# Six-rotor crop-spraying drone, 32 L

**Who needs it, and why**
Spraying contractors and farm-service firms treat small, wet and steep fields that tractors can't enter. They need a battery-powered six-rotor spraying drone that travels in a pickup and works all day with a two-person crew.

**Goals**
- Carries 32 L of spray liquid (32 kg).
- Sprays at least 4.5 L/min, and empties a full tank on one battery.
- Flies planned tracks, holds its height over the crop and meters the dose.
- Is unpacked and packed without tools.
- A damaged arm can be replaced with hand tools and without soldering.

**Limits**
- Take-off mass, with full tank and battery: 65 kg at most.
- In flight: 3.0 m across the propeller tips and 0.9 m high at most.
- Packed, with its propellers secured: within a circle of 1.3 m, and no higher than in flight.
- Total thrust at nominal battery voltage: at least 1.5 times the take-off weight.
- Landing at 5 g with a full tank: nothing in the landing gear stays bent.

**Must fit**
- Our customers' 12-cell battery: 44.4 V, 22 Ah, about 6.5 kg, held on board and unplugged by hand.
- Filling from cans and hoses: a clear opening of at least 80 mm.

**Environment**
- Outdoors at 0 to 40 °C, in rain, dust and spray drift.
- Rinsed every day. The propulsion units must resist water jets (IPX5).

**Volume and making**
- 150 a year.
- We have a general machine and sheet-metal shop with tube work, assembly and test. Outside suppliers do castings, forgings, plastics, rubber, coatings, electronics and standard parts.

## Design

## Loads to design for

I size for the 65 kg limit, which is 638 N, or 106 N a rotor in hover. The arms get 216 N a rotor, about twice that, for gusts and a fresh battery. A 5 g landing puts 65 × 9.81 × 5 / 4 = 800 N on each of four feet.

## Fitting 2.7 m of rotors into a pickup

1. **Propellers of 34 inches (864 mm), 930 mm from the centre.** Neighbouring discs clear each other by 66 mm. A 30-inch propeller needs about 13% more hover power. A 38-inch one moves the rotors out to 1,031 mm and the tips to 3.03 m, over the limit.

2. **Arms fold straight down, 408 mm from the centre.** Folded down at the hub, a 930 mm arm would strike the ground, because the arm axes are 690 mm up. Folded sideways on one level, the outer arm, 584 mm to its tip, would run into the next hinge, only 408 mm away. Folded down at 408 mm, it hangs about 70 mm clear of the floor.

3. **Blades fold too.** A rigid propeller laid along the folded arm would reach 954 mm below a hinge pin that is 658 mm up. Each blade therefore swings on its own pivot and lies back along the arm, in a foam holder.

## Arms and fold joint

4. **Drawn 7075 tube, 40 mm.** At the hub socket the inner tube (1.5 mm wall) carries 216 N × 0.789 m = 170 N m, or 101 MPa. The outer tube (1 mm) carries 99 N m at its hinge, or 85 MPa. That is a fifth of yield. But the 3.2 mm cross holes lie in the tubes' top and bottom and can triple the stress at their edges, so fatigue there still has to be worked out. Carbon of the same size would save about 0.9 kg. I accept that mass for tubes that can be drilled, pinched and cross-bolted directly.

5. **Hinge pin 32 mm below the tube's axis.** Lift then presses the two faces together, and the latch carries only the seal's push and, on the ground, the arm's weight, fivefold in a 5 g landing. The moment is 216 N × 0.522 m = 113 N m. With contact centred on the tube's axis, the 8 mm pin is pulled by 3.5 kN, which is 29 MPa on its 8 × 15 mm bush, rated 250. The latch is a hook turned by hand, held shut by a ball detent.

6. **Hub of two 2 mm 7075 plates, 50 mm apart.** The six root sockets serve as webs between them, with one more web over each leg.

## Rotor

7. **Direct drive by a bought frameless motor, 4.5 N m rated and 9 N m peak.** At the planned 58 kg, hover takes 7,300 W / 6 = 1,217 W at 3,200 rpm, so at most 3.6 N m. Torque grows with thrust: 4.1 N m at 65 kg, and 6.1 N m at the 160 N that a rotor lifts flat out on 44.4 V, for seconds only. Thrust goes through the shaft's flange into two 6001 bearings, far below their static rating of about 2.4 kN.

8. **Each blade pivot is held at both ends.** I estimate a pull of 3.8 kN a blade at full thrust, 200 N a rotor on a fresh battery. A 12 mm sleeve seated in both hub and top plate shares it between them, and the bolt only clamps.

9. **Controller under the motor, in a closed case.** The leads to the motor stay short, and the lid's fins stand in the open air. A gasket and rubber seals close the lid, the cable window and the wire slot.

## Tank, legs and spray

10. **The tank hangs between the legs.** In a landing its weight goes to the skids without passing through the hub. Crossbars tie the legs together low down, where the foot's lever is 40 mm instead of 254 mm at the hub. Legs are 25 × 1 mm and skids 25 × 2 mm, both 7075. On uneven ground two feet may take the whole landing, 1,600 N each. The skid then carries 1,600 N × 0.192 m = 307 N m, or 399 MPa against a yield of about 500. A 20 × 1.5 mm tube would see 818 MPa and bend.

11. **Rotationally moulded HDPE tank, 3 mm wall.** It suits 150 large hollow shapes a year, but its size scatters. Slotted eyes round metal sleeves allow 5.5 mm on the 388 mm span, more than 1%.

12. **Three pumps and five nozzles close to the tank.** Nozzles under the rotors would need hoses across the folds. One 5 L/min pump would have nothing in hand for five nozzles of 1 L/min. Here the front pump feeds three nozzles and each side pump feeds one.

## Leads through a folding arm

Two 4.5 mm power leads and a signal lead run inside each arm. Folding asks for up to 59 mm more lead over the hinge. Four loose twists in the inner tube store about 65 mm, which the first arm must prove. The power leads run unbroken from the controller to a keyed plug under the canopy, small enough to pass through the arm. Three fuses protect the auxiliary wiring.

## Making

- **Milled:** hinge halves, latches, propeller hubs and plates in 7075; controller cases and lids, leg sockets, clamps and tees in 6061.
- **Extruded and sawn, then milled where needed:** root sockets, pod clamps, leg webs, tee caps.
- **Turned:** motor bases, bells, shafts, spacers, blade eyes, pivot sleeves, filler and outlet parts, lamp lenses.
- **Sawn stock:** arm tubes, legs, skids, crossbars, rails, sleeves.
- **Laser-cut:** hub and carrier plates, rail pads, flat seals, foam holders.
- **Moulded or formed:** blades in PA6-GF30, at 1,800 a year; rubber feet; tank; ASA canopy and skirt, vacuum-formed.
- **Bought:** motor kits, speed controllers, bearings, pumps, fittings, nozzles, flight electronics, latch labels and fasteners. The circuit boards come assembled.

## Assembly and service

1. Lower plate, root sockets, distribution board, upper plate, skirt.
2. Leg sockets and legs with their clamps and tees.
3. Tank with its rails, manifold and front pump, raised between the legs.
4. Crossbars with the right pump, radar and pump driver; then skids and feet, left pump, hoses and nozzles.
5. Arms, built on the bench from the pod inward, slid into the hub and plugged in.
6. Electronics and canopy. Blades go on last, after the motors' directions are tested.

To replace an arm, take off the canopy, undo the plug, pinch and locating screws, disconnect the signal lead and draw the arm out.

## Check against the brief

- **32 L:** about 33 L estimated; to be confirmed by filling.
- **4.5 L/min:** five nozzles are rated 5 L/min together at 3 bar; to be measured with the pumps and hoses.
- **One tank on one battery:** 32 L takes 6.4 min; 22 Ah lasts 8 min at 165 A, the draw at 58 kg, or about 7.4 min at 61 kg, and the draw falls as the tank empties, so spraying takes about 13 Ah and leaves a reserve. To be flown.
- **Tracks, height and dose:** flight controller, satellite receiver, terrain radar and flow meter are fitted; to be tested. The meter sees only the front pump's three nozzles, so the side pumps' flow has to be calibrated against their speed.
- **65 kg:** the budget is 19.5 kg dry, so 58 kg at take-off. With aluminium tubes and plates I estimate 22.6 kg dry and 61 kg at take-off. To be weighed.
- **Flight size:** met, 2.72 m across and 0.81 m high.
- **Packed size:** met, about 1.15 m over the blade holders, against 1.3 m, and 0.76 m high at the canopy.
- **Thrust:** 6 × 160 N = 960 N, 1.5 times even 65 kg; to be tested on a stand.
- **5 g landing:** 199 MPa in the skids if all four feet share it; to be drop-tested. Missed on uneven ground: with only two feet down the skids see 399 MPa, but about 470 MPa if a foot bears on its outer end, so their yield must be guaranteed or their wall thickened. The legs, tees and clamps aren't calculated for either landing. Each foot stands 192 mm beyond its leg, and can push that leg with 1,600 N × 336 / 144 = 3.7 kN while it pulls the next one with 2.1 kN. The bending that this causes has to be worked out, and any part that would stay bent made stronger.
- **No tools to pack; arm replaced without soldering:** met, by hand latches, push-on holders and plugged leads.
- **Battery:** a strap holds it on the tank, where about 160 mm of height is free below the hub, and its plug is within reach on a rear leg; to be tried with the customers' pack.
- **Filler:** met, 90 mm at the strainer's mouth.
- **IPX5 propulsion units:** to be tested. The daily rinse is missed: the hub drains round the legs, so it must not be hosed from below. The gaps round the legs and looms and under the canopy's rim must be sealed and a shielded drain made in their place, then tried with a hose from below.
- **0 to 40 °C, rain, dust and spray drift:** not shown. The heat of motors and closed controllers has to be worked out for hover at 40 °C, then measured. The bare aluminium of pods, motors and propeller hubs needs a coating that withstands the customers' chemicals.

**Weak spots**
- At full thrust the blade neck's groove edges may see about 59 MPa, over the 35 to 40 MPa that damp nylon bears for good. That thrust is for seconds only, and the blades must pass a spin test. A thrown blade can maim, so the neck must be strengthened until its edges stay below 35 MPa even then; its extra mass adds to the pull on the pivots.
- Nothing brakes a falling arm, so it must be lowered by hand. A label on each latch tells the crew to hold the arm first, but can't stop a slip: each hinge still needs a brake or a second catch.
- The outer nozzles are only 0.56 m apart, so the spray width depends on the rotors' downwash and needs field trials.

The model below still lacks the stronger blades, the sealed hub, the coating on the bare aluminium, the guard against a falling arm and whatever the skids, legs, tees and clamps need for a landing on two feet. I won't release it until all five are settled.

design.py (build123d, millimetres) builds the pieces and their assembly, and ends with product, the parts list, where each made piece names the folder of its shop programs. Its other words: bodies: what moves as one, the first standing still; joins: how the copies of a body hold; joints: a tree, each at 0 in the pose drawn; stops: copies that meet at the end of a range; followers: pushed along until they touch; cables: drawn only; order: each copy with the way it comes from, and how far; show: about six seconds of the product at work; beside: lies by the product; carries: the load of its use; yearly: how many are made in a year; spec: the ratings, loads, sizes and flows of such a product; drives: what moves each axis; tools: tool points with their payload; balances: it walks, flies, swims or balances. Part 1 of 4:

FILE: design.py
"""Six-rotor crop sprayer with a 32 L tank and arms that fold down."""

import math
from functools import cache

from build123d import *


# Layout. Arm 1 points to +x; the filler neck is at the front, toward -y.
ARMS = 6
ARM_Z = 690  # arm axes over the floor
HINGE_R = 408  # fold pins from the centre
ROTOR_R = 930  # rotor axes from the centre
FOLD = 92
PROP_ANGLES = (92, -20, 23, 96, -30, 28)
CLEAR = {3: 3.4, 4: 4.5, 5: 5.5, 6: 6.6}  # clearance holes
PITCH = {3: 0.5, 4: 0.7, 5: 0.8, 6: 1}

TUBE_D, INNER_WALL, OUTER_WALL = 40, 1.5, 1
TUBE_SEAT = TUBE_D + 0.15  # takes a drawn tube at its largest; each seat is slit and pinched shut
PIN_HOLE = 3.2  # close holes for the M3 screws that clock and stop the tubes
TUBE_ROOT = 79  # where the inner tube and its socket begin
ARM_LEADS = ((6.5, -4, 4.5), (-6.5, -4, 4.5), (6, 4.5, 3))  # plus, minus and signal: y, z and diameter
ROOT_PLUG_X, CABLE_PLUG_X, CABLE_PLUG_T = 92, 34, 4  # rubber plugs grip the leads on both sides of the fold
CABLE_PLUG_D, PLUG_SLIT = 38.6, 0.5  # the tube squeezes the slits shut
BOLT_SLEEVE = (6, 3.2, 30)  # the leads slide past the inner cross bolt on this nylon roller
LEAD_TWISTS = 4

PLATE_T, PLATE_GAP = 2, 50
PLATE_ARM, PLATE_SIDE, PLATE_FACE = 157, 151, 36  # to the arm edges and to the edges between; half an edge between
ROOT_L, ROOT_WALL, ROOT_SLIT = 62, 2, 2
ROOT_R = TUBE_ROOT + ROOT_L / 2  # its middle
ROOT_FOOT, ROOT_FOOT_AT, ROOT_WAIST_Z, ROOT_RIB = (12, 9), (25, 16), 19, 7
ROOT_EAR_Y, ROOT_EAR_H, ROOT_CHEEK, ROOT_PINCH = 31, 14, (22.5, 24), (9, 26.5)
WEB_BOSS, WEB_T = 9, 2  # a web over each leg socket shares its moment between both plates
UPPER_WINDOW, LOWER_WINDOW = (30, 66), (30, 44)  # over and under each socket
STANDOFF_AT = [(x, s * y) for s in (1, -1) for x, y in ((-26, 135), (26, 135), (0, 88))]
STANDOFF_FLATS, SHELL_POST, POST_FLATS, POST_THREAD, SHELL_WASHER_T = 5.5, 8, 8, 6, 0.8
LOOM_R, LOOM_ANGLES, LOOM_HOLE = 72, (150, 210, 330), 20  # battery leads, left loom, right loom
GROMMET_BORES, GROMMET_FLANGE = {20: 15, 35: 28}, 2  # by the hole in the panel
SIGNAL_R, SIGNAL_HOLE, SIGNAL_ANGLES = 62, 35, (30, 150, 270)  # each hole lets two arms' leads up onto the deck, plugs and all
ARM_SOCKET_R, ARM_SOCKET, ARM_SOCKET_PROUD = 60, (22, 11, 20), 1  # keyed sockets in the upper plate, under the canopy
ARM_SOCKET_FLANGE, ARM_SOCKET_SCREWS = (36, 13, 5), (-14.5, 14.5)
POD_PLUG, POD_PLUG_NOSE, POD_PLUG_POLES = (22, 14, 10), 8, (-5.5, 5.5)  # 22 x 18 across its leads: it passes the pod's window, both hinge halves and the grommet
FUSE_AT = ((123, 50), (-123, -50), (123, -50))  # holders in the upper plate, under the canopy: power module, left loom, right loom
FUSE_THREAD, FUSE_THREAD_L, FUSE_FLAT, FUSE_L, FUSE_NUT_T = 12, 12, 5.4, 30, 3.5
BOARD_D, BOARD_T, BOARD_POST, POST_HOLE = 116, 2, 6, 4.2  # distribution board on self-clinching posts
BOARD_SCREWS = [(s * 24, t * 14) for s in (1, -1) for t in (1, -1)]
BOARD_PAD_R, BOARD_PAD_T = 48, 6  # wire holes for each arm: from the centre, and to each side
BOARD_OUTLET_R, BOARD_FUSE_R, OUTLET_ANGLES = 50, 41, (30, *LOOM_ANGLES[1:])  # outlets, and the leads to their fuses
BATTERY_WIRE_HOLE, ARM_WIRE_HOLE = 5.5, 3.4
BATTERY_PADS = ((-9, 10), (-9, -10))  # plus, minus
PAD, PAD_T = (28, 20), 5  # foam tape under each module

# Canopy and skirt
SHELL_WALL = 1.5
SHELL_ARM, SHELL_FACE = 170, 36  # to the faces that the arms pass through, and half their width
SHELL_SIDE, SHELL_FLAT = 161, 45  # the same for the faces between them
SKIRT_BOTTOM, SKIRT_TOP, SHELL_DRAFT = -36.5, 30, 1.5
CANOPY_RIM, CANOPY_EDGE, CANOPY_SHOULDER = 26, 36, 50
SHOULDER_SIZE = 0.6  # of the outline, where the shoulder would end under the crown
CROWN_BASE = (34, -152, -130, 96, 126, 104, 122)  # height; y of front and front corners; x of corners and sides; y of rear corners and rear
CROWN_TOP = (70, -132, -110, 82, 103, 78, 92)
CROWN_Z, CROWN_FALL = 62, 3  # roof over the centre, and its fall to the rear
CROWN_CORNER, CROWN_BLEND = 10, 12  # its upright edges, and the blend round its foot
CANOPY_SCREW_R = 150
GROMMET_HOLE, GROMMET_D = 46, 53
LEG_GAP, LEG_OPENING_TOP = 1, -27  # round each leg socket; the hub drains here

# Fold joint, about the tube's axis over the pin
PIN_DROP, PIN_D, BUSH_D, BUSH_L = 32, 8, 10, 15  # the bush is sold oversize for an H7 bore
BUTT = 9  # the two halves meet this far outboard of the pin
BLOCK, BLOCK_CORNER, BLOCK_IN, BLOCK_OUT = 46, 10, -12, 22
SLEEVE_D, SLEEVE_IN, SLEEVE_OUT = 45, -46, 62
HINGE_FLOOR, INNER_WAY, OUTER_WAY, HINGE_BEVEL = 4, 33, 30, 1  # wall that each tube ends on, and the cable ways through it
SEAL_BORE, SEAL_CORD, SEAL_SEAT = 32, 2.5, 2  # the ring seals the butt, keeps the latch loaded and pads the edge that the leads bend over
SEAL_D = SEAL_BORE + 2 * SEAL_CORD
EAR_Y, EAR_H, EAR_L, PINCH_Y = 31, 12, 10, 26.5
SLIT, SLIT_L = 1.5, 32
CROSS_BOLT_IN, CROSS_BOLT_OUT = -20, 45
FORK_W, FORK_GAP, TONGUE_W, TONGUE_R, TONGUE_BACK = 29.8, 16.2, 16, 8.5, 6
HEEL, HEEL_T = (7, 12), 6  # folded, the tongue's heel lies flat on the fork's roof between these distances from the pin
INSIDE_R = 4.2  # inside corners of the milled halves
LATCH_X, LATCH_SEAT, LATCH_W, LATCH_T = -2, 34.5, 18, 9
LATCH_REACH, HOOK_T, HOOK_H, LUG_H, LATCH_OPEN = 24, 12, 8, 11, 90
GUARD_X, GUARD_TOP = (35, 40), 31  # a second lug shields the shut hook
LATCH_LABEL, LATCH_LABEL_X = (24, 14, 0.3), 21  # tells the crew to hold the arm before they turn the latch
HOOK_PLAY, LUG_LEAD_R, LUG_CORNER = 0.04, 20, 2  # the hook bears on the lug with its whole face, and runs up to it on a ramp of 4 degrees
PLUNGER_D, PLUNGER_L, PLUNGER_BALL, PLUNGER_STROKE, PLUNGER_Z = 5, 12, 3, 0.9, -3.8  # ball plunger in the hook
NOTCH_D, NOTCH = 4, 0.6  # its detent in the lug
STOP_PIN, STOP_R, STOP_PROUD, STOP_GROOVE = (3, 10), 7.5, 2, (3.2, 2.5)  # a pin in the post ends the latch's turn both ways
LATCH_SHOULDER, LATCH_SUNK, LATCH_BORE, LATCH_WELL = 6, 4, 6, 13  # the pivot's shoulder over the post, and within it
WAVE_GAP = 0.7  # room of a wave washer that is 1.6 high when free

# Power pod, about the point where the rotor's axis meets the tube's
POD_FROM, POD_TO, POD_D, POD_TOP, POD_TOP_W = -48, 47, 46, 22.5, 38
POD_LUG_W, POD_LUG_Z, POD_LUG_END, POD_PRONG_X, POD_SLIT = 14, -35, 24, 41, 2
POD_PINCH_X, POD_PINCH_Z, POD_LUG_BEVEL = (-38, -12, 14), -29, (8, 10)
POD_FOOT_X, POD_FOOT = (-34, 24), (24, 1.5)  # the flange under the pinch lugs
POD_SLOT_X, POD_SLOT, POD_DRAIN_X = (-26, 21), (14, 4.4), -10
POD_PIN_X = 5  # a screw in each flank enters the tube: they clock the pod and keep it on
TUBE_END = 26  # the tube backs all four slots
POD_WINDOW_X, POD_WINDOW = 25, (20, 24)  # the controller's leads and their plug pass here
LEAD_SEAL_T, LEAD_X, LEAD_YS = 4, 30, (7.5, -7.5, -2)  # a rubber seal shuts the window round the arm's leads
LAMP_LEAD_Y, LAMP_LEAD_D = 2.4, 1.6
CASE_FROM, CASE_W, CASE_H, LID_T = -78, 52, 21, 3
CASE_WALL, CASE_FLOOR = 1.5, POD_TOP + 2
CASE_SCREWS = [(x, y) for x in (-36, 40) for y in (-15, 15)]
MOTOR_SCREWS = [(x, y) for x in (-12, 12) for y in (-21, 21)]
CASE_BOSS, CASE_POST, MOTOR_THREAD = (9, 19), 9, 11
LID_SCREWS = [(-73, -21), (-73, 21)]  # from below, in the case's corners
CASE_NOTCH_X, CASE_NOTCH, CASE_CORNER_NOTCH_R = (-24, 23), (9, 3, 1), 3.2  # in its lower edges, and round those screws' heads
LID_GASKET_W, LID_GASKET_T, LID_REBATE = 2, 1.5, 1  # the lid bears on the bosses, and squeezes the foam by a third
LID_POCKET_X, LID_POCKET = -44, (48, 44, 1.5)  # under the fins
FIN_L, FIN_H, FIN_T, FIN_PITCH, FINS = 23, 9, 2.5, 7, 5
PHASE_X, PHASE_SLOT, PHASE_WIRES, PHASE_WIRE_D = 40, (27, 6), (-10.5, 0, 10.5), 3  # each wire rises through a vent of its own
SEAL_SQUEEZE = 0.7
ESC, ESC_X = (64, 22, 13), -20  # leaves the outer end of the case to the leads and their joints
LID_Z = POD_TOP + CASE_H
BASE_Z = LID_Z + LID_T
MOTOR_D, BASE_D, BASE_FOOT_D, BASE_DISC = 104, 100, 76, 51
VENTS, VENT_IN, VENT_OUT, VENT_RIB, VENT_CORNER = 24, 34, 46.5, 2.5, 2.6
STATOR_D, STATOR_BORE, STATOR_Z, STATOR_H, SLOTS, POLES = 96, 60, 55, 16, 36, 42
BEARING_D, BEARING_BORE, BEARING_W, BEARING_Z, SPACER_L = 28, 12, 8, 49, 6  # sealed 6001-2RS, pressed into an N7 bore
BEARING_TOP = BEARING_Z + 2 * BEARING_W + SPACER_L
LID_PAD_Z = BEARING_Z - 0.3  # top of the motor's pilot, and of the pads beside the fins
LIP_D, LIP_T, TOWER_D, WELL_D, WELL_Z = 24, 1.5, 34, 56, 51
SHAFT_TOP, SHAFT_FLANGE_D, SHAFT_FLANGE_T = 79, 17, 2
SQUARE, SQUARE_CORNER, SQUARE_H, SQUARE_PLAY = 9.5, 2.2, 3.5, 0.1  # on the shaft's end: a hand on the bell holds the shaft while its screw is turned
RING_Z, RING_H, RING_BORE = 53, 22, 100.6
BELL_TOP, BELL_WEB, BELL_PAD_Z, BELL_ROOM_D = 81, 2.5, 73.5, 97
BELL_SPIGOT = 4  # unbroken, and bonded in the magnet ring
BELL_SLOTS, BELL_SLOT_D, BELL_SLOT_R, PILOT_D, PILOT_H = 12, 16, 55.2, 16, 2  # the cooling slots are round about this radius
HUB_SCREWS = [(x, y) for x in (-7, 7) for y in (-9.5, 9.5)]
PIVOT_R = 32
PIVOT_D, PIVOT_BORE, PIVOT_L, PIVOT_IN_HUB, PIVOT_IN_PLATE = 12, 6.2, 18, 3, 2  # each blade turns on a sleeve that is seated at both ends
HUB_T, HUB_STEP, HUB_END_R, HUB_BLOCK, HUB_CORNER = 12, 4, 13, (24, 30), 3
PROP_PLATE_T, PROP_PLATE_R, PROP_PLATE_WAIST, PROP_RIB = 2.5, 16, 20, (14, 2.5)
THRUST_WASHER_T = 1
HUB_SEAT = BELL_TOP + HUB_T
PROP_PLATE_Z = HUB_SEAT + PIVOT_L - PIVOT_IN_HUB - PIVOT_IN_PLATE
HUB_TOP = PROP_PLATE_Z - 0.2  # the plate bears on the sleeves alone
HUB_SCREW_Z = BELL_PAD_Z + 20.5
LENS_FROM, LENS_TO, LENS_D, LENS_ROOM, LENS_SCREW_X = 35, 62, 42, 27, 42
LENS_FLUTES, LENS_FLUTE_D, LENS_FLUTE_R = 12, 5, 21.5
LAMP_D, LAMP_T = 34, 1.6

ROOT_D = 38  # full, round a moulded-in metal eye
EYE_BORE, EYE_HUB_D, EYE_FLANGE_D, EYE_FLANGE_T, EYE_BEVEL = PIVOT_D + 0.1, 16, 29, 3, 0.4
EYE_KEYS, EYE_KEY_D, EYE_KEY_R = 8, 4.5, 11.25  # the plastic runs through these holes as well as round the eye
ROOT_T = PROP_PLATE_Z - HUB_SEAT - THRUST_WASHER_T - WAVE_GAP
BLADE_Z = HUB_SEAT + THRUST_WASHER_T + ROOT_T / 2
BLADE_SWING = 100
BLADE_ROWS = [  # x, leading edge, trailing edge, pitch angle, thickness, belly
    (10, 15.5, -15.5, 0, 9.2, 0), (24, 16.5, -18, 4, 11.5, 2), (44, 20, -27, 14, 6.6, 1.5),  # the neck swells out of the root's faces, clear of washers and plate; the belly deepens it underneath
    (73, 26, -38, 19, 4.9, 0), (103, 27, -39, 18, 4.7, 0), (158, 23, -33, 14, 4.6, 0),
    (238, 18, -26, 10, 4.3, 0), (318, 13, -20, 8, 3.3, 0), (373, 10, -14, 7, 2.2, 0), (400, 4, -6, 6, 1.8, 0),
]
BLADE_CONE = 1.5  # the blade rises along the line of its own pull and lift, so that the shank is hardly bent
BLADE_WALL = 3.5  # the shank keeps its depth, and is cored out to this wall
GROOVE_END, GROOVE_PITCH, GROOVE_W = 66, 6.5, 2.4  # narrow, between full ribs in the shank's underside
GROOVE_STARTS = (16, 16.5, 18, 16.5, 16)  # the outer two leave the root's rim whole
SHANK_END = 73  # the section turns from an oval into the airfoil by here
BLADE_EDGE = 0.8  # trailing edge

# Foam holders, about the tube that they grip. They keep the folded blades along their arms, and come off for flight
HOLDER_T, HOLDER_BACK, HOLDER_FRONT = 20, -45, 135
HOLDER_W, HOLDER_BACK_W, HOLDER_SHOULDER = 130, 76, 45
HOLDER_BORE, HOLDER_THROAT, HOLDER_MOUTH, HOLDER_SLOT = TUBE_D - 2, 30, 42, (38, 15)  # each slot grips a blade by its edges

TRACK, SKID_Z, SKID_D, SKID_WALL, SKID_L = 750, 19, 25, 2, 600
LEG_D, LEG_WALL, LEG_Y, LEAN = 25, 1, 72, 21.5
LEG_SEAT = LEG_D + 0.1
FOOT_D, FOOT_L, FOOT_RIBS, FOOT_BORE = 38, 72, 6, SKID_D - 0.5
SOCKET_D, SOCKET_L, SOCKET_FLOOR, SOCKET_BOLT = 31, 70, 20, 50
SOCKET_HEAD, SOCKET_NOSE, SOCKET_NOSE_R, SOCKET_SCREWS, SOCKET_THREAD = 10.5, 22, 10, (0, -22), 12.5
TEE, TEE_H, TEE_L, TEE_BOLT, TEE_GAP = (42, 38), 15.5, 57.5, 38, 1.5
TEE_SCREWS = [(x, y) for x in (-16.5, 16.5) for y in (-14.5, 14.5)]
TEE_CAP_T, TEE_CAP_WALL = 8, 3
COLLAR_D, COLLAR_H, COLLAR_TONGUE, COLLAR_REACH, COLLAR_PINCH, COLLAR_LUG, COLLAR_SLIT = 32, 16, 8, 39, 20, 14, 2
BAR, BAR_WALL, BAR_Z = 16, 1.5, 107
CRUSH_SLEEVE = 8.5  # round each bolt through a crossbar
SIN_LEAN, COS_LEAN = math.sin(math.radians(LEAN)), math.cos(math.radians(LEAN))
PLATE_Z = ARM_Z - PLATE_GAP / 2 - PLATE_T  # underside of the lower plate
LEG_RUN = (PLATE_Z - SKID_Z) / COS_LEAN  # from the skid's axis to that plate
SOCKET_X = TRACK / 2 - LEG_RUN * SIN_LEAN
BAR_Y = LEG_Y - COLLAR_TONGUE / 2 - BAR / 2

# Tank, in the product's frame
TANK_WALL, TANK_EDGE, TANK_VALLEY = 3, 6, 3
TANK_BOTTOM, TANK_BILGE, TANK_WAIST, TANK_LEDGE, TANK_TOP = 232, 270, 396, 432, 488
TANK_HALF = {TANK_BOTTOM: 112, TANK_BILGE: 160, TANK_WAIST - 18: 180, TANK_WAIST + 18: 180, TANK_TOP: 156}  # half widths
TANK_CHEEK, TANK_NOSE = (172, -112), (60, -218)  # the front bevels run between these, at the waist
TANK_HIP, TANK_TAIL = (180, 130), (96, 292)  # the rear bevels likewise
DECK_FRONT, DECK_REAR, DECK_TAIL = -92, 204, 92  # the deck ends in a narrower tail of this half width
DECK_CORNER, DECK_CHEEK = ((156, 56), (92, 112)), ((156, -62), (121, -92))  # the deck's rear and front corners are cut off between these
BILGE_CORNER = ((172, -112, 335), (160, -72, 270), (124, -152, 264))  # a facet under each cheek
SLOPE_Y, SLOPE, REAR_SLOPE_Y = -108, 35, 195  # the underside rises from here to the neck
NECK_Y, NECK_D, NECK_Z, NECK_TILT, NECK_BORE = -245, 126, 512, 12, 100
WING_X, WING_Y, WING_Z, WING_H, WING_BOLT_Y = 211, 63, 386, 21, 47
SPINE_W = 70  # a ridge behind the neck lets the air out from under the deck
WING_SLOT, WING_MOUTH = (14, 9.5), 3.2  # the slots lie across the tank: they give 5.5 mm each way on the span, for 1% of scatter in its shrinkage and 40 K
WING_SLEEVE, WING_WASHER = (8.5, 6.5), (18, 6.4, 1.6)  # the bolts tighten on sleeves, not on the plastic
TANK_RAIL, TANK_RAIL_EYE = (12, 20), 6
THREAD_D, THREAD_PITCH, NECK_RING_H = 120, 3, 18
CAP_D, CAP_H, CAP_ROOF, CAP_DISH_D, CAP_DISH, VENT_D = 130, 26, 8, 98, 5.5, 6
CAP_FLUTES, CAP_FLUTE_D, CAP_FLUTE_R, CAP_BAND = 36, 6, 67.4, 4
CAP_RELIEF, GASKET_T = 4, 2
OUTLET_D, OUTLET_FLANGE, OUTLET_H, OUTLET_HOLE, OUTLET_BORE = 46, 3, 19, 30, 20
OUTLET_THREAD, OUTLET_PITCH, OUTLET_RELIEF = 36, 2, 3.5  # for the manifold's union nut
INSERT_KNURL, INSERT_L, POCKET_L, POCKET_ROUND = 7, 8, 11, 2.5  # M4 inserts are melted into blind pockets, so that no screw pierces the wall
POCKET_D = INSERT_KNURL - 0.5  # the knurl melts its way in, and the melt locks it against turning and pulling out
STRAP_X, STRAP_W, LOOP_SCREW_Y, LOOP_H = 136, 25, 23, 10
STOP_SCREWS = ((-29, 188), (29, 188))

# Spray gear
PUMP_X, PUMP_AXIS, PUMP_PORT, PUMP_REACH, PUMP_FEET = 202, 38, 37, 50, (20, 34)  # 123 mm diaphragm pump, about the middle of its feet
RAIL, RAIL_L, RAIL_PAD = (16, 8), 136, (34, 16, 4)
RAIL_HOLE, RAIL_WASHER = 6, (12, 4.3, 1)  # wide holes take up the tank's shrinkage
FRONT_PUMP_UP = 76  # along the tank's slope
HOSE_D, HOSE_BORE, SOCKET_OD, HOSE_IN, FITTING = 12, 9, 19, 14, 22  # 12 mm push-in fittings
HOSE_BEND = 3 * HOSE_D  # the hose kinks in a tighter bend
ELBOW_STEM, NOZZLE_L, METER_X = 26, 52, 84
DROPS = {"Short drop tube": 87, "Front drop tube": 108, "Long drop tube": 130}  # from the fitting's centre to the nozzle's tip
MID_NOZZLE_Y, REAR_NOZZLE = -25, (-86, 130)
CLIPS = [(METER_X, -88, 0), (METER_X, 24, 0), (METER_X, 88, 0), (REAR_NOZZLE[0] + 32, REAR_NOZZLE[1], 90)]  # hold the spray line to the tank's floor: x, y and turn
CLIP_W, CLIP_L, CLIP_BASE = 16, 12, 4
MANIFOLD_LEFT, MANIFOLD_RIGHT, MANIFOLD_BRANCH = -104, 72, -76
CARRIER, RADAR_X, DRIVER_X, CARRIER_SCREW = (36, 136, 2), -120, -18, 12
PLUG_UP, PLUG_SIZE, PLUG_POLE = 610, (20, 40, 54), 12  # the battery plug, along the left rear leg
COMPASS_UP, COMPASS, COMPASS_CORNER = 260, (20, 12, 36), 3  # behind the right rear leg, 0.4 m from the pack's and the motors' leads
LEFT_LOOM, RIGHT_LOOM, TIES_UP = (-20, 14.5, 5.7), (-18, 12, 2.2), (450, 560)  # x and y beside the leg, and radius; the ties along it

LOW = (Align.CENTER, Align.CENTER, Align.MIN)
HIGH = (Align.CENTER, Align.CENTER, Align.MAX)
CUT = Mode.SUBTRACT


def rod(d, a, b, mode=Mode.ADD):
    """A cylinder from a to b in the piece that is being built."""
    a, b = Vector(a), Vector(b)
    add(Solid.make_cylinder(d / 2, (b - a).length, Plane(a, z_dir=b - a)), mode=mode)


def hole(d, a, b):
    rod(d, a, b, CUT)


def drilled(d, a, b):
    """A blind hole from a to b, with the drill's point beyond b."""
    way = (Vector(b) - Vector(a)).normalized()
    hole(d, a, b)
    add(Solid.make_cone(d / 2, 0, d / 2 * math.tan(math.radians(20)), Plane(b, z_dir=way)), mode=CUT)


def tapped(d, a, way, deep):
    """A blind tapped hole: the thread at its major diameter, then three pitches of the tap drill."""
    a, way = Vector(a), Vector(way)
    drilled(d - PITCH[d], a, a + way * (deep + 3 * PITCH[d]))
    hole(d, a, a + way * deep)


def block(x, y, z, mode=Mode.ADD):
    """A box between two values on each axis."""
    (x0, x1), (y0, y1), (z0, z1) = sorted(x), sorted(y), sorted(z)
    add(Solid.make_box(x1 - x0, y1 - y0, z1 - z0, Plane((x0, y0, z0))), mode=mode)


def both(v):
    return (-v, v)


def turned(points, axis=Axis.Z, mode=Mode.ADD):
    """Revolves an outline of (radius, height) about Z, or of (radius, x) about X."""
    corners = [(r, 0, h) if axis == Axis.Z else (h, 0, r) for r, h in points]
    revolve(Face(Wire.make_polygon(corners)), axis, mode=mode)


def polar(r, angle, side=0):
    c, s = math.cos(math.radians(angle)), math.sin(math.radians(angle))
    return (r * c - side * s, r * s + side * c)


def taut(circles, grow):
    """The outline that a band takes round circles (x, y, radius), given counter-clockwise."""
    pairs = list(zip(circles, circles[1:] + circles[:1]))
    ways = [math.degrees(math.atan2(b[1] - a[1], b[0] - a[0]) - math.acos((a[2] - b[2]) / math.dist(a[:2], b[:2]))) for a, b in pairs]
    with BuildSketch() as outline:
        with BuildLine():
            for k, (a, b) in enumerate(pairs):
                arc = CenterArc(a[:2], a[2] + grow, ways[k - 1], (ways[k] - ways[k - 1]) % 360)
                Line(arc @ 1, Vector(b[:2]) + polar(b[2] + grow, ways[k]))
        make_face()
    return outline.sketch


def creases(solid):
    """The edges at which two faces meet at an angle."""
    normals = {}
    for face in solid.faces():
        for edge in face.edges():
            normals.setdefault(edge, []).append(face.normal_at(edge @ 0.5))
    return [edge for edge, pair in normals.items() if len(pair) == 2 and pair[0].get_angle(pair[1]) > 2]


# ---------------------------------------------------------------- canopy and skirt


def grown_by(sketch, amount):
    face = sketch.faces()[0]
    return Face(face.outer_wire().offset_2d(amount)) if amount else face


def shell_outline(z, grow, size=1):
    """The hub shell's outline at height z, in that size and grown by so much all round."""
    corners = []
    for angle in range(0, 360, 360 // ARMS):
        corners += [polar(SHELL_ARM, angle, s) for s in both(SHELL_FACE)] + [polar(SHELL_SIDE, angle + 30, s) for s in both(SHELL_FLAT)]
    with BuildSketch() as outline:
        Polygon(*corners, align=None)
        fillet(outline.vertices(), 9)
    return Pos(0, 0, z) * grown_by(scale(outline.sketch, size, about=(0, 0, 0), mode=Mode.PRIVATE), grow)


def drafted(z):
    """How far the skirt's wall stands out of the outline, which is given where the canopy's rim ends."""
    return (z - CANOPY_RIM) * math.tan(math.radians(SHELL_DRAFT))


@cache
def skirt_body(inset, top=SKIRT_TOP):
    bottom = SKIRT_BOTTOM + inset
    ends = [shell_outline(z, drafted(z) - inset) for z in (bottom, top)]
    with BuildPart() as tub:
        loft(ends, ruled=True)
        fillet(tub.edges().group_by(Axis.Z)[0], 4 - inset)
    return tub.part


def leg_openings():
    """A keyhole round each leg socket, where its sleeve and nose lean through the skirt's floor."""
    middle = SOCKET_X + (PLATE_Z - ARM_Z - SKIRT_BOTTOM - SHELL_WALL / 2) * SIN_LEAN / COS_LEAN
    nose = (SOCKET_NOSE + SOCKET_NOSE_R) / COS_LEAN + 1.5 * LEG_GAP
    with BuildSketch() as keyhole:
        SlotOverall(SOCKET_D / COS_LEAN + 3 * LEG_GAP, SOCKET_D + 2 * LEG_GAP)
        SlotOverall(nose, 2 * (SOCKET_NOSE_R + LEG_GAP), align=(Align.MAX, Align.CENTER))
        fillet([v for v in keyhole.vertices() if abs(abs(v.Y) - SOCKET_NOSE_R - LEG_GAP) < 0.01 and v.X > -SOCKET_NOSE], INSIDE_R)
    return [Rot(0, 0, turn) * Pos(middle, y, SKIRT_BOTTOM) * keyhole.face() for turn in (0, 180) for y in both(LEG_Y)]


@cache
def make_skirt():
    openings = leg_openings()
    with BuildPart() as skirt:
        add(skirt_body(0))
        add(skirt_body(SHELL_WALL, SKIRT_TOP + 1), mode=CUT)
        for opening in openings:
            extrude(opening, LEG_OPENING_TOP - SKIRT_BOTTOM, dir=(0, 0, 1), mode=CUT)
        with BuildSketch(Plane.XY.offset(SKIRT_BOTTOM)):
            with Locations([polar(LOOM_R, a) for a in LOOM_ANGLES]):
                Circle(LOOM_HOLE / 2)
            with Locations(STANDOFF_AT):
                Circle(CLEAR[4] / 2)
        extrude(amount=2 * SHELL_WALL, mode=CUT)
        with PolarLocations(SHELL_ARM, ARMS):
            with Locations(Plane((0, 0, 0), x_dir=(0, 1, 1), z_dir=(1, 0, 0))):
                Cylinder(GROMMET_HOLE / 2, 20, mode=CUT)
    return skirt.part


def crown_outline(row, inset):
    z, front, y0, x, side, y1, rear = row
    with BuildSketch(Plane.XY.offset(z)) as outline:
        with BuildLine():
            ThreePointArc((-x, y0), (0, front), (x, y0))
            ThreePointArc((x, y0), (side, (y0 + y1) / 2), (x, y1))
            ThreePointArc((x, y1), (0, rear), (-x, y1))
            ThreePointArc((-x, y1), (-side, (y0 + y1) / 2), (-x, y0))
        make_face()
        fillet(outline.vertices(), CROWN_CORNER)
    return grown_by(outline.sketch, -inset)


@cache
def canopy_body(inset, rim=CANOPY_RIM):
    lap = SHELL_WALL + 0.4 - inset  # the rim laps over the skirt
    edge = CANOPY_EDGE - inset
    wall = [shell_outline(z, lap + (CANOPY_EDGE - z) * math.tan(math.radians(SHELL_DRAFT))) for z in (rim, edge)]
    shoulder = shell_outline(CANOPY_SHOULDER - inset, 0.3 - inset / 2, SHOULDER_SIZE)
    crown_rows = [crown_outline(row, 1.2 * inset) for row in (CROWN_BASE, CROWN_TOP)]
    with BuildPart() as crown:
        loft(crown_rows, ruled=True)
        split(bisect_by=Plane((0, 0, CROWN_Z - inset), z_dir=(0, math.tan(math.radians(CROWN_FALL)), 1)), keep=Keep.BOTTOM)
        fillet(crown.faces().sort_by(Axis.Z)[-1].edges(), 4.5 - inset)
    with BuildPart() as lid:
        loft([*wall, shoulder], ruled=True)
        fillet(lid.edges().filter_by_position(Axis.Z, edge - 0.01, edge + 0.01), 4 - inset)
        add(crown.part)
        fillet([e for e in creases(lid.part) if e.center().Z > edge], CROWN_BLEND)
        seat = PLATE_GAP / 2 + PLATE_T + SHELL_POST + SHELL_WALL - inset
        with Locations([(x, 0, seat) for x in both(CANOPY_SCREW_R)]):
            Cone(5 + inset / 2, 15 + inset / 2, 10, align=LOW, mode=CUT)
    return lid.part


@cache
def make_canopy():
    with BuildPart() as canopy:
        add(canopy_body(0))
        add(canopy_body(SHELL_WALL, CANOPY_RIM - 1), mode=CUT)
        for x in both(CANOPY_SCREW_R):
            hole(CLEAR[4], (x, 0, CANOPY_RIM), (x, 0, CANOPY_SHOULDER))
    return canopy.part


# ---------------------------------------------------------------- tank

NECK = Pos(0, NECK_Y, NECK_Z) * Rot(NECK_TILT, 0, 0)  # the filler's face
TANK_SLOPE = Pos(0, SLOPE_Y, TANK_BOTTOM) * Rot(180 - SLOPE, 0, 0)  # z out of the sloping underside, y up along it
SLOPE_INSERTS = [TANK_SLOPE * Pos(x, FRONT_PUMP_UP + y, 0) for x in both(PUMP_FEET[1]) for y in both(BAR_Y)]  # z out of the wall
DECK_INSERTS = [Pos(x, y, TANK_TOP) for x in both(STRAP_X) for y in both(LOOP_SCREW_Y)] + [Pos(x, y, TANK_TOP) for x, y in STOP_SCREWS]
FLOOR_INSERTS = [Pos(x, y, TANK_BOTTOM) * Rot(0, 0, turn) * Rot(180, 0, 0) for x, y, turn in CLIPS]
INSERTS = SLOPE_INSERTS + DECK_INSERTS + FLOOR_INSERTS


def facet(a, b, c):
    """The plane through three points, facing away from the tank's middle."""
    a, b, c = Vector(a), Vector(b), Vector(c)
    normal = (b - a).cross(c - a).normalized()
    return a, normal * math.copysign(1, normal.dot(a - Vector(0, 0, TANK_WAIST - 30)))


def upright(a, b, z, lean):
    """The plane through the plan points a and b at height z; it leans in as it rises if lean is positive."""
    a, normal = facet((*a, z), (*b, z), (*a, z + 1))
    return a, (normal + Vector(0, 0, math.tan(math.radians(lean)))).normalized()


def bounded(solid, facets, inset):
    """What is left of a solid behind the facets and their mirror images, each moved in by inset."""
    for point, normal in facets:
        for s in (1, -1) if abs(normal.X) > 0.001 else (1,):
            n = Vector(s * normal.X, normal.Y, normal.Z)
            solid = solid.split(Plane(Vector(s * point.X, point.Y, point.Z) - n * inset, z_dir=n), Keep.BOTTOM)
    return solid


@cache
def tank_body(inset):
    """Belly, battery deck, spine, neck and wings: each a faceted core, grown by the edge radius."""
    r = TANK_EDGE
    levels = sorted(TANK_HALF)
    sides = [facet((TANK_HALF[a], 0, a), (TANK_HALF[b], 0, b), (TANK_HALF[a], 1, a)) for a, b in zip(levels, levels[1:])]
    slope = (TANK_SLOPE.position, Plane(TANK_SLOPE).z_dir)
    bevels = [upright(a, b, TANK_WAIST, lean) for a, b in ((TANK_CHEEK, TANK_NOSE), (TANK_HIP, TANK_TAIL)) for lean in (2, -2)]
    ends = [upright((0, y), (1, y), TANK_WAIST, lean) for y in (TANK_NOSE[1] - 20, TANK_TAIL[1]) for lean in (2, -2)]
    tail = facet((0, REAR_SLOPE_Y, TANK_BOTTOM), (1, REAR_SLOPE_Y, TANK_BOTTOM), (0, TANK_TAIL[1], TANK_BILGE + 30))
    brow = facet((0, DECK_FRONT, TANK_TOP), (1, DECK_FRONT, TANK_TOP), (0, TANK_CHEEK[1] - 14, TANK_LEDGE))
    back = facet((0, DECK_REAR, TANK_TOP), (1, DECK_REAR, TANK_TOP), (0, DECK_REAR + 20, TANK_LEDGE))
    stock = lambda z0, z1: Solid.make_box(500, 800, z1 - z0, Plane((-250, -400, z0)))
    belly = bounded(stock(TANK_BOTTOM + r, TANK_LEDGE - r), [*sides, slope, tail, *bevels, *ends, facet(*BILGE_CORNER)], r)
    deck = bounded(bounded(stock(TANK_LEDGE - 2 * r, TANK_TOP - r), [brow, back, upright(*DECK_CORNER, TANK_TOP, 20), upright(*DECK_CHEEK, TANK_TOP, 35)], r), [sides[-1], bevels[0], bevels[2]], r + 1)
    deck_tail = bounded(stock(TANK_LEDGE - 2 * r - 3, TANK_TOP - r), [back, upright((DECK_TAIL, 0), (DECK_TAIL, 1), TANK_TOP, 12), upright((0, -60), (1, -60), TANK_TOP, 5)], r)
    spine = bounded(stock(TANK_LEDGE - 2 * r - 3, TANK_TOP - r), [upright((SPINE_W / 2, 0), (SPINE_W / 2, 1), TANK_TOP, 5), upright((0, NECK_Y), (1, NECK_Y), TANK_TOP, 0), upright((0, 0.1), (1, 0.1), TANK_TOP, 0)], r)
    column = Solid.make_cylinder(NECK_D / 2 - r + 1, NECK_Z + 30 - TANK_BILGE, Plane((0, NECK_Y, TANK_BILGE), x_dir=(0, 1, 0), z_dir=(0, 0, 1)))
    neck = bounded(bounded(column, [(NECK.position, Plane(NECK).z_dir)], r), [slope], r + 1)
    wings = bounded(stock(WING_Z + r, WING_Z + WING_H - r), [upright((WING_X, 0), (WING_X, 1), WING_Z, 0), *[upright((0, y), (1, y), WING_Z, 0) for y in both(WING_Y)]], r)
    grown = [offset(core, r - inset, kind=Kind.ARC, mode=Mode.PRIVATE) for core in (belly, deck, deck_tail, spine, neck, wings)]
    with BuildPart() as cover:  # an insert's pocket, and the wall that closes over it
        Cylinder(POCKET_D / 2 + inset, POCKET_L + inset, align=HIGH)
        fillet(cover.edges().group_by(Axis.Z)[0], POCKET_ROUND + inset)
    with BuildPart() as tank:
        add(grown)
        fillet(creases(tank.part), TANK_VALLEY + inset)
        with BuildSketch(Plane.XY.offset(WING_Z - 1)):  # moulded eyes for the hanger bolts; the wings rest on the rails
            with GridLocations(2 * TANK_RAIL_X, 2 * WING_BOLT_Y, 2, 2):
                SlotOverall(*[size + 2 * inset for size in WING_SLOT])
        extrude(amount=WING_H + 2, mode=CUT)
        at_sleeve = lambda p: math.hypot(abs(p.X) - TANK_RAIL_X, abs(p.Y) - WING_BOLT_Y) < WING_SLOT[0] / 2 + inset + 0.1
        fillet([edge for edge in creases(tank.part) if at_sleeve(edge @ 0.5)], WING_MOUTH - inset / 2)
        add([place * cover.part for place in INSERTS], mode=CUT)
        if inset:
            fillet(creases(tank.part), inset * 2 / 3)
    return tank.part


def collar_station(z):
    """How far up its leg a clamp sits whose eye lies at height z, and that eye's x."""
    along = (z - SKID_Z + COLLAR_REACH * SIN_LEAN) / COS_LEAN
    return along, TRACK / 2 - along * SIN_LEAN - COLLAR_REACH * COS_LEAN


TANK_EYE_Z = WING_Z - TANK_RAIL[1] + TANK_RAIL_EYE
TANK_COLLAR_UP, TANK_RAIL_X = collar_station(TANK_EYE_Z)
BAR_COLLAR_UP, BAR_EYE_X = collar_station(BAR_Z)


def at(place, *point):
    return (place * Pos(*point)).position


@cache
def make_tank():
    with BuildPart() as tank:
        add(tank_body(0))
        add(tank_body(TANK_WALL), mode=CUT)
        hole(NECK_BORE, at(NECK, 0, 0, 1), at(NECK, 0, 0, -TANK_WALL - 1))
        hole(OUTLET_HOLE, (0, PUMP_PORT, TANK_BOTTOM - 1), (0, PUMP_PORT, TANK_BOTTOM + TANK_WALL + 1))
    return tank.part


# ---------------------------------------------------------------- blades


def blade_line(row, y):
    """Height of the cambered mean line at y."""
    x, lead, trail, angle, *_ = row
    u, rise = (lead - y) / (lead - trail), (x - BLADE_ROWS[0][0]) * math.tan(math.radians(BLADE_CONE))
    return rise + y * math.tan(math.radians(angle)) + (lead - trail) * 0.12 * min(angle / 14, 1) * u * (1 - u)


def blade_section(row):
    x, lead, trail, _, thick, belly = row
    skins, oval = [], max(1 - x / SHANK_END, 0)
    for side, extra in ((1, 0), (-1, belly)):
        points = []
        for u in (0.03, 0.12, 0.3, 0.55, 0.8, 1):
            full = (1 - oval) * 2.6 * math.sqrt(u) * (1 - u) + oval * 2 * math.sqrt(u * (1 - u))
            half = (full * (thick - BLADE_EDGE) + BLADE_EDGE) / 2 + full * extra
            y = lead - u * (lead - trail)
            points.append((x, y, blade_line(row, y) + side * half))
        skins.append(points)
    skin = Edge.make_spline([*skins[0][::-1], (x, lead, blade_line(row, lead)), *skins[1]], parameters=list(range(13)))
    return Wire([skin, Edge.make_line(skins[1][-1], skins[0][-1])])


def blade_wing():
    return Solid.make_loft([blade_section(row) for row in BLADE_ROWS])


EYE_KEY_AT = [polar(EYE_KEY_R, 360 / EYE_KEYS * (k + 0.5)) for k in range(EYE_KEYS)]
EYE_HALF = [(EYE_HUB_D / 2, ROOT_T / 2), (EYE_HUB_D / 2, EYE_FLANGE_T / 2), (EYE_FLANGE_D / 2 - EYE_BEVEL, EYE_FLANGE_T / 2), (EYE_FLANGE_D / 2, EYE_FLANGE_T / 2 - EYE_BEVEL)]
EYE_MOUTH = [(EYE_BORE / 2 + 0.3, ROOT_T / 2), (EYE_BORE / 2, ROOT_T / 2 - 0.3)]


@cache
def make_blade_eye():
    """It takes the bearing on the pivot sleeve, and spreads the pull through the root."""
    upper = [*EYE_MOUTH[::-1], *EYE_HALF]
    with BuildPart() as eye:
        turned([*upper, *[(r, -z) for r, z in upper[::-1]]])
        for x, y in EYE_KEY_AT:
            hole(EYE_KEY_D, (x, y, -EYE_FLANGE_T), (x, y, EYE_FLANGE_T))
        chamfer(eye.edges().filter_by(GeomType.CIRCLE).filter_by(lambda e: abs(e.radius - EYE_KEY_D / 2) < 0.01), EYE_BEVEL)
    return eye.part


@cache
def make_ccw_blade():
    r, half, wing, eye = ROOT_D / 2, ROOT_T / 2, blade_wing(), make_blade_eye()
    with BuildPart() as grooves:
        with BuildSketch(Plane.XY.offset(-2 * half)):
            for k, start in enumerate(GROOVE_STARTS):  # each ends round, at the root's edge
                y = (k - (len(GROOVE_STARTS) - 1) / 2) * GROOVE_PITCH
                SlotCenterPoint(((start + GROOVE_END) / 2, y), (GROOVE_END, y), GROOVE_W)
        extrude(amount=4 * half, taper=1)
        add(Pos(0, 0, -BLADE_WALL) * wing, mode=Mode.INTERSECT)
    with BuildPart() as blade:
        add(wing)
        turned([(0, -half), (r - 0.2, -half), (r, 0), (r - 0.2, half), (0, half)])
        add(grooves.part, mode=CUT)
        hole(EYE_HUB_D, (0, 0, -half), (0, 0, half))
        add(eye, mode=CUT)
        block((-r, 0.21 - r), both(r), both(half), CUT)  # the gate is trimmed on this flat
    return blade.part


@cache
def make_cw_blade():
    with BuildPart() as blade:
        add(mirror(make_ccw_blade(), Plane.XZ, mode=Mode.PRIVATE))
    return blade.part


@cache
def make_blade_holder():
    """Pushed down over both blade tips, and then sideways onto the tube."""
    half = [(HOLDER_BACK, HOLDER_BACK_W / 2), (HOLDER_SHOULDER, HOLDER_W / 2), (HOLDER_FRONT, HOLDER_W / 2)]
    throat = [(HOLDER_BACK, HOLDER_MOUTH / 2), (-HOLDER_BORE / 2, HOLDER_THROAT / 2), (0, HOLDER_THROAT / 2)]
    with BuildPart() as holder:
        with BuildSketch() as outline:
            Polygon(*[(x, -y) for x, y in half], *half[::-1], align=None)
            fillet(outline.vertices(), 10)
            Circle(HOLDER_BORE / 2, mode=CUT)
            Polygon(*[(x, -y) for x, y in throat], *throat[::-1], align=None, mode=CUT)
            with Locations([(BLADE_Z + HOLDER_SLOT[1] / 2, y) for y in both(PIVOT_R)]):
                SlotOverall(*HOLDER_SLOT, rotation=90, mode=CUT)
        extrude(amount=HOLDER_T)
    return holder.part


# ---------------------------------------------------------------- hub

ARM_ANGLES = list(range(0, 360, 360 // ARMS))
SIGNAL_HOLES = [polar(SIGNAL_R, a) for a in SIGNAL_ANGLES]
HOLE_SIDE = [1 if (angle + 30) in SIGNAL_ANGLES else -1 for angle in ARM_ANGLES]  # of each arm; its plug's leads leave that way
ARM_SOCKETS = [Rot(0, 0, angle) * Pos(ARM_SOCKET_R, 0, 0) * Rot(0, 0, 90 - 90 * side) for angle, side in zip(ARM_ANGLES, HOLE_SIDE)]
SOCKET_HOLES = [(s * (SOCKET_X + dx), t * LEG_Y) for s, t in ((1, -1), (1, 1), (-1, 1), (-1, -1)) for dx in SOCKET_SCREWS]


ROOT_SCREWS = [(x, y) for x in both(ROOT_FOOT_AT[0]) for y in both(ROOT_FOOT_AT[1])]
ROOT_PINCHES = [(x, ROOT_PINCH[1]) for x in both(ROOT_PINCH[0])]


def plate_outline(window):
    """What both hub plates share: outline, windows and the holes for sockets and standoffs."""
    corners = []
    for angle in ARM_ANGLES:
        corners += [polar(PLATE_ARM, angle, s) for s in both(PLATE_FACE - 2)] + [polar(PLATE_SIDE, angle + 30, s) for s in both(PLATE_FACE)]
    with BuildSketch() as plate:
        Polygon(*corners, align=None)
        fillet(plate.vertices(), 8)
        with PolarLocations(ROOT_R, ARMS):
            RectangleRounded(*window, 6, mode=CUT)
            with Locations(ROOT_SCREWS):
                Circle(CLEAR[5] / 2, mode=CUT)
        with Locations(SOCKET_HOLES):
            Circle(CLEAR[5] / 2, mode=CUT)
        with Locations(STANDOFF_AT):
            Circle(CLEAR[3] / 2, mode=CUT)
    return plate.sketch


@cache
def make_lower_plate():
    outline = plate_outline(LOWER_WINDOW)
    with BuildPart() as plate:
        with BuildSketch():
            add(outline)
            with Locations([polar(LOOM_R, a) for a in LOOM_ANGLES]):
                Circle(LOOM_HOLE / 2, mode=CUT)
            with Locations(BOARD_SCREWS):
                Circle(POST_HOLE / 2, mode=CUT)
        extrude(amount=PLATE_T)
    return plate.part

def socket_outline(grow=0):
    """The arm socket's shell; its two bevelled corners key it."""
    with BuildSketch() as outline:
        Rectangle(ARM_SOCKET[0] + 2 * grow, ARM_SOCKET[1] + 2 * grow)
        chamfer(outline.vertices().group_by(Axis.X)[0], 3 + 0.6 * grow)
    return outline.sketch


def fuse_outline(grow=0):
    """A fuse holder's thread; its flat keeps it from turning."""
    with BuildSketch() as outline:
        Circle(FUSE_THREAD / 2 + grow)
        with Locations((FUSE_FLAT + grow, 0)):
            Rectangle(FUSE_THREAD, FUSE_THREAD, align=(Align.MIN, Align.CENTER), mode=CUT)
    return outline.sketch


@cache
def make_upper_plate():
    outline, socket_way, fuse_way = plate_outline(UPPER_WINDOW), socket_outline(0.25), fuse_outline(0.15)
    with BuildPart() as plate:
        with BuildSketch():
            add(outline)
            with Locations(SIGNAL_HOLES):
                Circle(SIGNAL_HOLE / 2, mode=CUT)
            with Locations(ARM_SOCKETS):
                add(socket_way, mode=CUT)
                with Locations([(x, 0) for x in ARM_SOCKET_SCREWS]):
                    Circle(CLEAR[3] / 2, mode=CUT)
            with Locations(*FUSE_AT):
                add(fuse_way, mode=CUT)
            with Locations([(x, 0) for x in both(CANOPY_SCREW_R)]):
                Circle(CLEAR[3] / 2, mode=CUT)
        extrude(amount=PLATE_T)
    return plate.part


def web_section():
    with BuildSketch() as section:
        Rectangle(-SOCKET_SCREWS[1], WEB_T, align=(Align.MAX, Align.CENTER))
        with Locations([(x, 0) for x in SOCKET_SCREWS]):
            Circle(WEB_BOSS / 2)
            Circle(CLEAR[5] / 2, mode=CUT)
        fillet([v for v in section.vertices() if abs(abs(v.Y) - WEB_T / 2) < 0.01], 2)
    return section.sketch


@cache
def make_leg_web():
    section = web_section()
    with BuildPart() as web:
        extrude(section, PLATE_GAP)
    return web.part


def root_section(bore=TUBE_SEAT):
    """A ring with four feet, a rib for the locating screw, and a pinch ear on one side."""
    with BuildSketch() as section:
        Circle(TUBE_D / 2 + ROOT_WALL)
        with Locations([(y, 0) for y in both(ROOT_FOOT_AT[1])]):
            Rectangle(ROOT_FOOT[1], PLATE_GAP)
        Rectangle(ROOT_RIB, PLATE_GAP / 2, align=(Align.CENTER, Align.MIN))
        Rectangle(*ROOT_CHEEK, align=(Align.MIN, Align.CENTER))
        Rectangle(ROOT_EAR_Y, ROOT_EAR_H, align=(Align.MIN, Align.CENTER))
        Circle(bore / 2, mode=CUT)
    return section.sketch


ROOT_WAIST_L = ROOT_L - 2 * ROOT_FOOT[0]
ROOT_WAIST_Y = math.sqrt((TUBE_D / 2 + ROOT_WALL) ** 2 - ROOT_WAIST_Z**2) + 0.1  # just clear of the ring


@cache
def make_root_socket():
    """Along its arm, about its middle."""
    section = Plane.YZ * root_section()
    end, top = ROOT_L / 2, PLATE_GAP / 2
    with BuildSketch() as waist:
        with Locations([(0, y) for y in both(ROOT_WAIST_Y + ROOT_EAR_Y / 2)]):
            RectangleRounded(ROOT_WAIST_L, ROOT_EAR_Y, INSIDE_R)
    with BuildPart() as socket:
        extrude(section, end, both=True)
        for z in both(ROOT_WAIST_Z):
            extrude(Pos(0, 0, z) * waist.sketch, top, dir=(0, 0, z), mode=CUT)
        turned([(0, end), (TUBE_SEAT / 2 + 0.5, end), (TUBE_SEAT / 2, end - 0.5), (0, end - 0.5)], Axis.X, CUT)
        block(both(end), (0, ROOT_EAR_Y), both(ROOT_SLIT / 2), CUT)
        for x, y in ROOT_SCREWS:
            hole(5, (x, y, -top), (x, y, top))
        for x, y in ROOT_PINCHES:
            hole(CLEAR[4], (x, y, 0), (x, y, ROOT_EAR_H))
            hole(4, (x, y, 0), (x, y, -ROOT_EAR_H))
        hole(3, (0, 0, 0), (0, 0, top))
    return socket.part


def tube(d, wall, length, holes=(), side_holes=()):
    """A tube along X from 0, with cross holes (x, diameter) along Z and side holes along Y."""
    with BuildPart() as piece:
        rod(d, (0, 0, 0), (length, 0, 0))
        hole(d - 2 * wall, (0, 0, 0), (length, 0, 0))
        for x, size in holes:
            hole(size, (x, 0, -d), (x, 0, d))
        for x, size in side_holes:
            hole(size, (x, -d, 0), (x, d, 0))
    return piece.part


INNER_TUBE_L = HINGE_R + BUTT - HINGE_FLOOR - TUBE_ROOT
OUTER_TUBE_FROM = HINGE_R + BUTT + HINGE_FLOOR
OUTER_TUBE_L = ROTOR_R + TUBE_END - OUTER_TUBE_FROM
INNER_TUBE_HOLES = [(ROOT_L / 2, PIN_HOLE), (HINGE_R + CROSS_BOLT_IN - TUBE_ROOT, PIN_HOLE)]
OUTER_TUBE_HOLES = [(HINGE_R + CROSS_BOLT_OUT - OUTER_TUBE_FROM, PIN_HOLE)]
POD_PIN_HOLES = [(ROTOR_R + POD_PIN_X - OUTER_TUBE_FROM, PIN_HOLE)]


@cache
def make_inner_tube():
    return tube(TUBE_D, INNER_WALL, INNER_TUBE_L, INNER_TUBE_HOLES)


@cache
def make_outer_tube():
    return tube(TUBE_D, OUTER_WALL, OUTER_TUBE_L, OUTER_TUBE_HOLES, POD_PIN_HOLES)


@cache
def make_cable_plug():
    """Grips the arm's leads, and keeps what enters at the fold out of hub and pod. It is slit to each hole, so that it goes on and off a finished loom."""
    with BuildPart() as plug:
        with BuildSketch():
            Circle(CABLE_PLUG_D / 2)
            for y, z, d in ARM_LEADS:
                with Locations((y, z)):
                    Circle(d / 2, mode=CUT)
                    Rectangle(CABLE_PLUG_D / 2, PLUG_SLIT, math.degrees(math.atan2(z, y)), align=(Align.MIN, Align.CENTER), mode=CUT)
        extrude(amount=CABLE_PLUG_T)
    return plug.part


@cache
def make_distribution_board():
    with BuildPart() as board:
        Cylinder(BOARD_D / 2, BOARD_T, align=LOW)
        for x, y in BOARD_SCREWS:
            hole(3.2, (x, y, 0), (x, y, BOARD_T))
        for x, y in BATTERY_PADS:
            hole(BATTERY_WIRE_HOLE, (x, y, 0), (x, y, BOARD_T))
        for x, y in [polar(BOARD_PAD_R, a, s) for a in ARM_ANGLES for s in both(BOARD_PAD_T)]:
            hole(ARM_WIRE_HOLE, (x, y, 0), (x, y, BOARD_T))
    return board.part


# ---------------------------------------------------------------- fold joint


def hinge_sleeve(end, root):
    """A sleeve from its open end to the block, with a pair of pinch ears on each side."""
    way = math.copysign(1, root - end)
    with BuildSketch(Plane.YZ.offset(end)) as section:
        Circle(SLEEVE_D / 2)
        Rectangle(2 * EAR_Y, EAR_H)
        fillet([v for v in section.vertices() if abs(abs(v.Y) - EAR_H / 2) < 0.01 and abs(v.X) < EAR_Y - 1], INSIDE_R)
    with BuildSketch(Plane.XY.offset(-SLEEVE_D / 2)) as waist:
        with Locations([((end + root) / 2 + way * EAR_L, y) for y in both(BLOCK / 2 + 10)]):
            RectangleRounded(abs(root - end), 20, INSIDE_R)
    with BuildPart() as sleeve:
        extrude(section.sketch, root - end, dir=(1, 0, 0))
        extrude(waist.sketch, SLEEVE_D, mode=CUT)
        for y in both(PINCH_Y):
            x = end + way * EAR_L / 2
            hole(6.5, (x, y, EAR_H / 2 - 0.5), (x, y, SLEEVE_D))
            hole(CLEAR[3], (x, y, 0), (x, y, EAR_H))
            hole(3, (x, y, 0), (x, y, -EAR_H))
    return sleeve.part


def hinge_section(x, fork):
    """The block across the arm, with the latch's post above and the fork below, or with the tongue."""
    low = PIN_DROP + (BUTT if fork else TONGUE_R)
    with BuildSketch(Plane.YZ.offset(x)) as section:
        RectangleRounded(BLOCK, BLOCK, BLOCK_CORNER)
        if fork:
            Rectangle(LATCH_W, LATCH_SEAT, align=(Align.CENTER, Align.MIN))
        Rectangle(FORK_W if fork else TONGUE_W, low, align=(Align.CENTER, Align.MAX))
        fillet([v for v in section.vertices() if BLOCK / 2 - 1 < abs(v.Y) < BLOCK / 2 + 0.01 and any(abs(abs(v.X) - w / 2) < 0.01 for w in (LATCH_W, FORK_W, TONGUE_W))], INSIDE_R - 1)
    return section.sketch


def tube_seat(end, floor, bolt, cable_way):
    way, r = math.copysign(1, floor - end), TUBE_SEAT / 2
    turned([(0, end), (r + 0.5, end), (r, end + way * 0.5), (r, floor), (0, floor)], Axis.X, CUT)
    block((end, end + way * SLIT_L), both(EAR_Y), both(SLIT / 2), CUT)
    hole(cable_way, (floor, 0, 0), (BUTT, 0, 0))
    hole(PIN_HOLE, (bolt, 0, -SLEEVE_D), (bolt, 0, SLEEVE_D))


STOP_PIN_AT = Pos(LATCH_X, 0, LATCH_SEAT) * Pos(*polar(STOP_R, LATCH_OPEN / 2), STOP_PROUD)


@cache
def make_inner_hinge():
    sleeve, section = hinge_sleeve(SLEEVE_IN, BLOCK_IN), hinge_section(BLOCK_IN, True)
    with BuildPart() as half:
        add(sleeve)
        extrude(section, BUTT - BLOCK_IN, dir=(1, 0, 0))
        with BuildSketch(Plane.XZ):  # the fork's ears are round about the pin
            with Locations((0, -PIN_DROP)):
                Rectangle(4 * BUTT, 2 * BUTT, align=(Align.CENTER, Align.MAX))
                Circle(BUTT, mode=CUT)
            with Locations((-BUTT, -BLOCK / 2)):
                RectangleRounded(20, 30, INSIDE_R, align=(Align.MAX, Align.MAX))
        extrude(amount=BLOCK / 2, both=True, mode=CUT)
        block((BLOCK_IN, BUTT), both(FORK_GAP / 2), (-BLOCK / 2, -BLOCK), CUT)
        tube_seat(SLEEVE_IN, BUTT - HINGE_FLOOR, CROSS_BOLT_IN, INNER_WAY)
        hole(SEAL_D, (BUTT, 0, 0), (BUTT - SEAL_SEAT, 0, 0))
        hole(STOP_PIN[0], STOP_PIN_AT.position, at(STOP_PIN_AT, 0, 0, -STOP_PIN[1]))
        hole(PIN_D, (0, -FORK_W, -PIN_DROP), (0, FORK_W, -PIN_DROP))
        hole(5, (LATCH_X, 0, LATCH_SEAT), (LATCH_X, 0, TUBE_D / 2 - 1))
        hole(LATCH_BORE, (LATCH_X, 0, LATCH_SEAT), (LATCH_X, 0, LATCH_SEAT - LATCH_SUNK))
    return half.part


def guard_section():
    with BuildSketch(Plane.YZ.offset(BLOCK_OUT)) as section:
        Circle(SLEEVE_D / 2)
        Rectangle(LATCH_W, GUARD_TOP, align=(Align.CENTER, Align.MIN))
        fillet([v for v in section.vertices() if abs(abs(v.X) - LATCH_W / 2) < 0.01 and v.Y < GUARD_TOP - 1], INSIDE_R)
    return section.sketch


def lug_outline():
    """The lug's back is round about the latch's pivot, and falls away on the side that the hook comes from."""
    with BuildSketch() as back:
        Circle(LATCH_REACH)
        Rectangle(2 * LATCH_REACH, LATCH_REACH, align=(Align.CENTER, Align.MIN), mode=CUT)
        with Locations((LATCH_REACH - LUG_LEAD_R, 0)):
            Circle(LUG_LEAD_R)
        with Locations((BUTT - LATCH_X, 0)):
            Rectangle(LATCH_REACH, LATCH_W, align=(Align.MIN, Align.CENTER), mode=Mode.INTERSECT)
        fillet([v for v in back.vertices() if v.X > BUTT - LATCH_X + 1 and abs(abs(v.Y) - LATCH_W / 2) < 0.01], LUG_CORNER)
        with Locations((LATCH_REACH - NOTCH + NOTCH_D / 2, 0)):
            Circle(NOTCH_D / 2, mode=CUT)
    return Pos(LATCH_X, 0) * back.sketch


HEEL_PAD = [polar(-x, FOLD, PIN_DROP - BLOCK / 2) for x in HEEL]  # about the pin, with the arm out
HEEL_Z = HEEL_PAD[1][1] - PIN_DROP


@cache
def make_outer_hinge():
    sleeve, section, guard, lug = hinge_sleeve(SLEEVE_OUT, BLOCK_OUT), hinge_section(BUTT, False), guard_section(), lug_outline()
    (toe_x, toe_z), r = HEEL_PAD[1], OUTER_WAY / 2
    with BuildPart() as half:
        add(sleeve)
        extrude(section, BLOCK_OUT - BUTT, dir=(1, 0, 0))
        extrude(guard, GUARD_X[1] - BLOCK_OUT, dir=(1, 0, 0))
        with BuildSketch(Plane.XZ):
            with Locations((0, -PIN_DROP)):
                Circle(TONGUE_R)
                Polygon((0, TONGUE_R), (-TONGUE_R, 0), *HEEL_PAD, (toe_x + HEEL_T, toe_z), (TONGUE_BACK, -TONGUE_R), (BUTT, -TONGUE_R), (BUTT, TONGUE_R), align=None)
        extrude(amount=TONGUE_W / 2, both=True)
        with BuildSketch(Plane.XZ):
            Polygon((TONGUE_BACK, -PIN_DROP - TONGUE_R), (BLOCK_OUT, -PIN_DROP - TONGUE_R), (BLOCK_OUT, -BLOCK / 2 - INSIDE_R), align=None)
        extrude(amount=BLOCK / 2, both=True, mode=CUT)
        block((BLOCK_OUT, GUARD_X[0]), both(BLOCK / 2), (BLOCK / 2, LATCH_SEAT), CUT)  # the hook's way between lug and guard
        extrude(Pos(0, 0, BLOCK / 2) * lug, LUG_H, dir=(0, 0, 1))
        tube_seat(SLEEVE_OUT, BUTT + HINGE_FLOOR, CROSS_BOLT_OUT, OUTER_WAY)
        turned([(0, BUTT), (r + HINGE_BEVEL, BUTT), (r, BUTT + HINGE_BEVEL), (0, BUTT + HINGE_BEVEL)], Axis.X, CUT)  # the leads bend over this edge
        hole(BUSH_D, (0, -FORK_W, -PIN_DROP), (0, FORK_W, -PIN_DROP))
    return half.part


STOP_ARC = LATCH_OPEN / 2 - math.degrees((STOP_GROOVE[0] - STOP_PIN[0]) / 2 / STOP_R)  # to each end of the groove
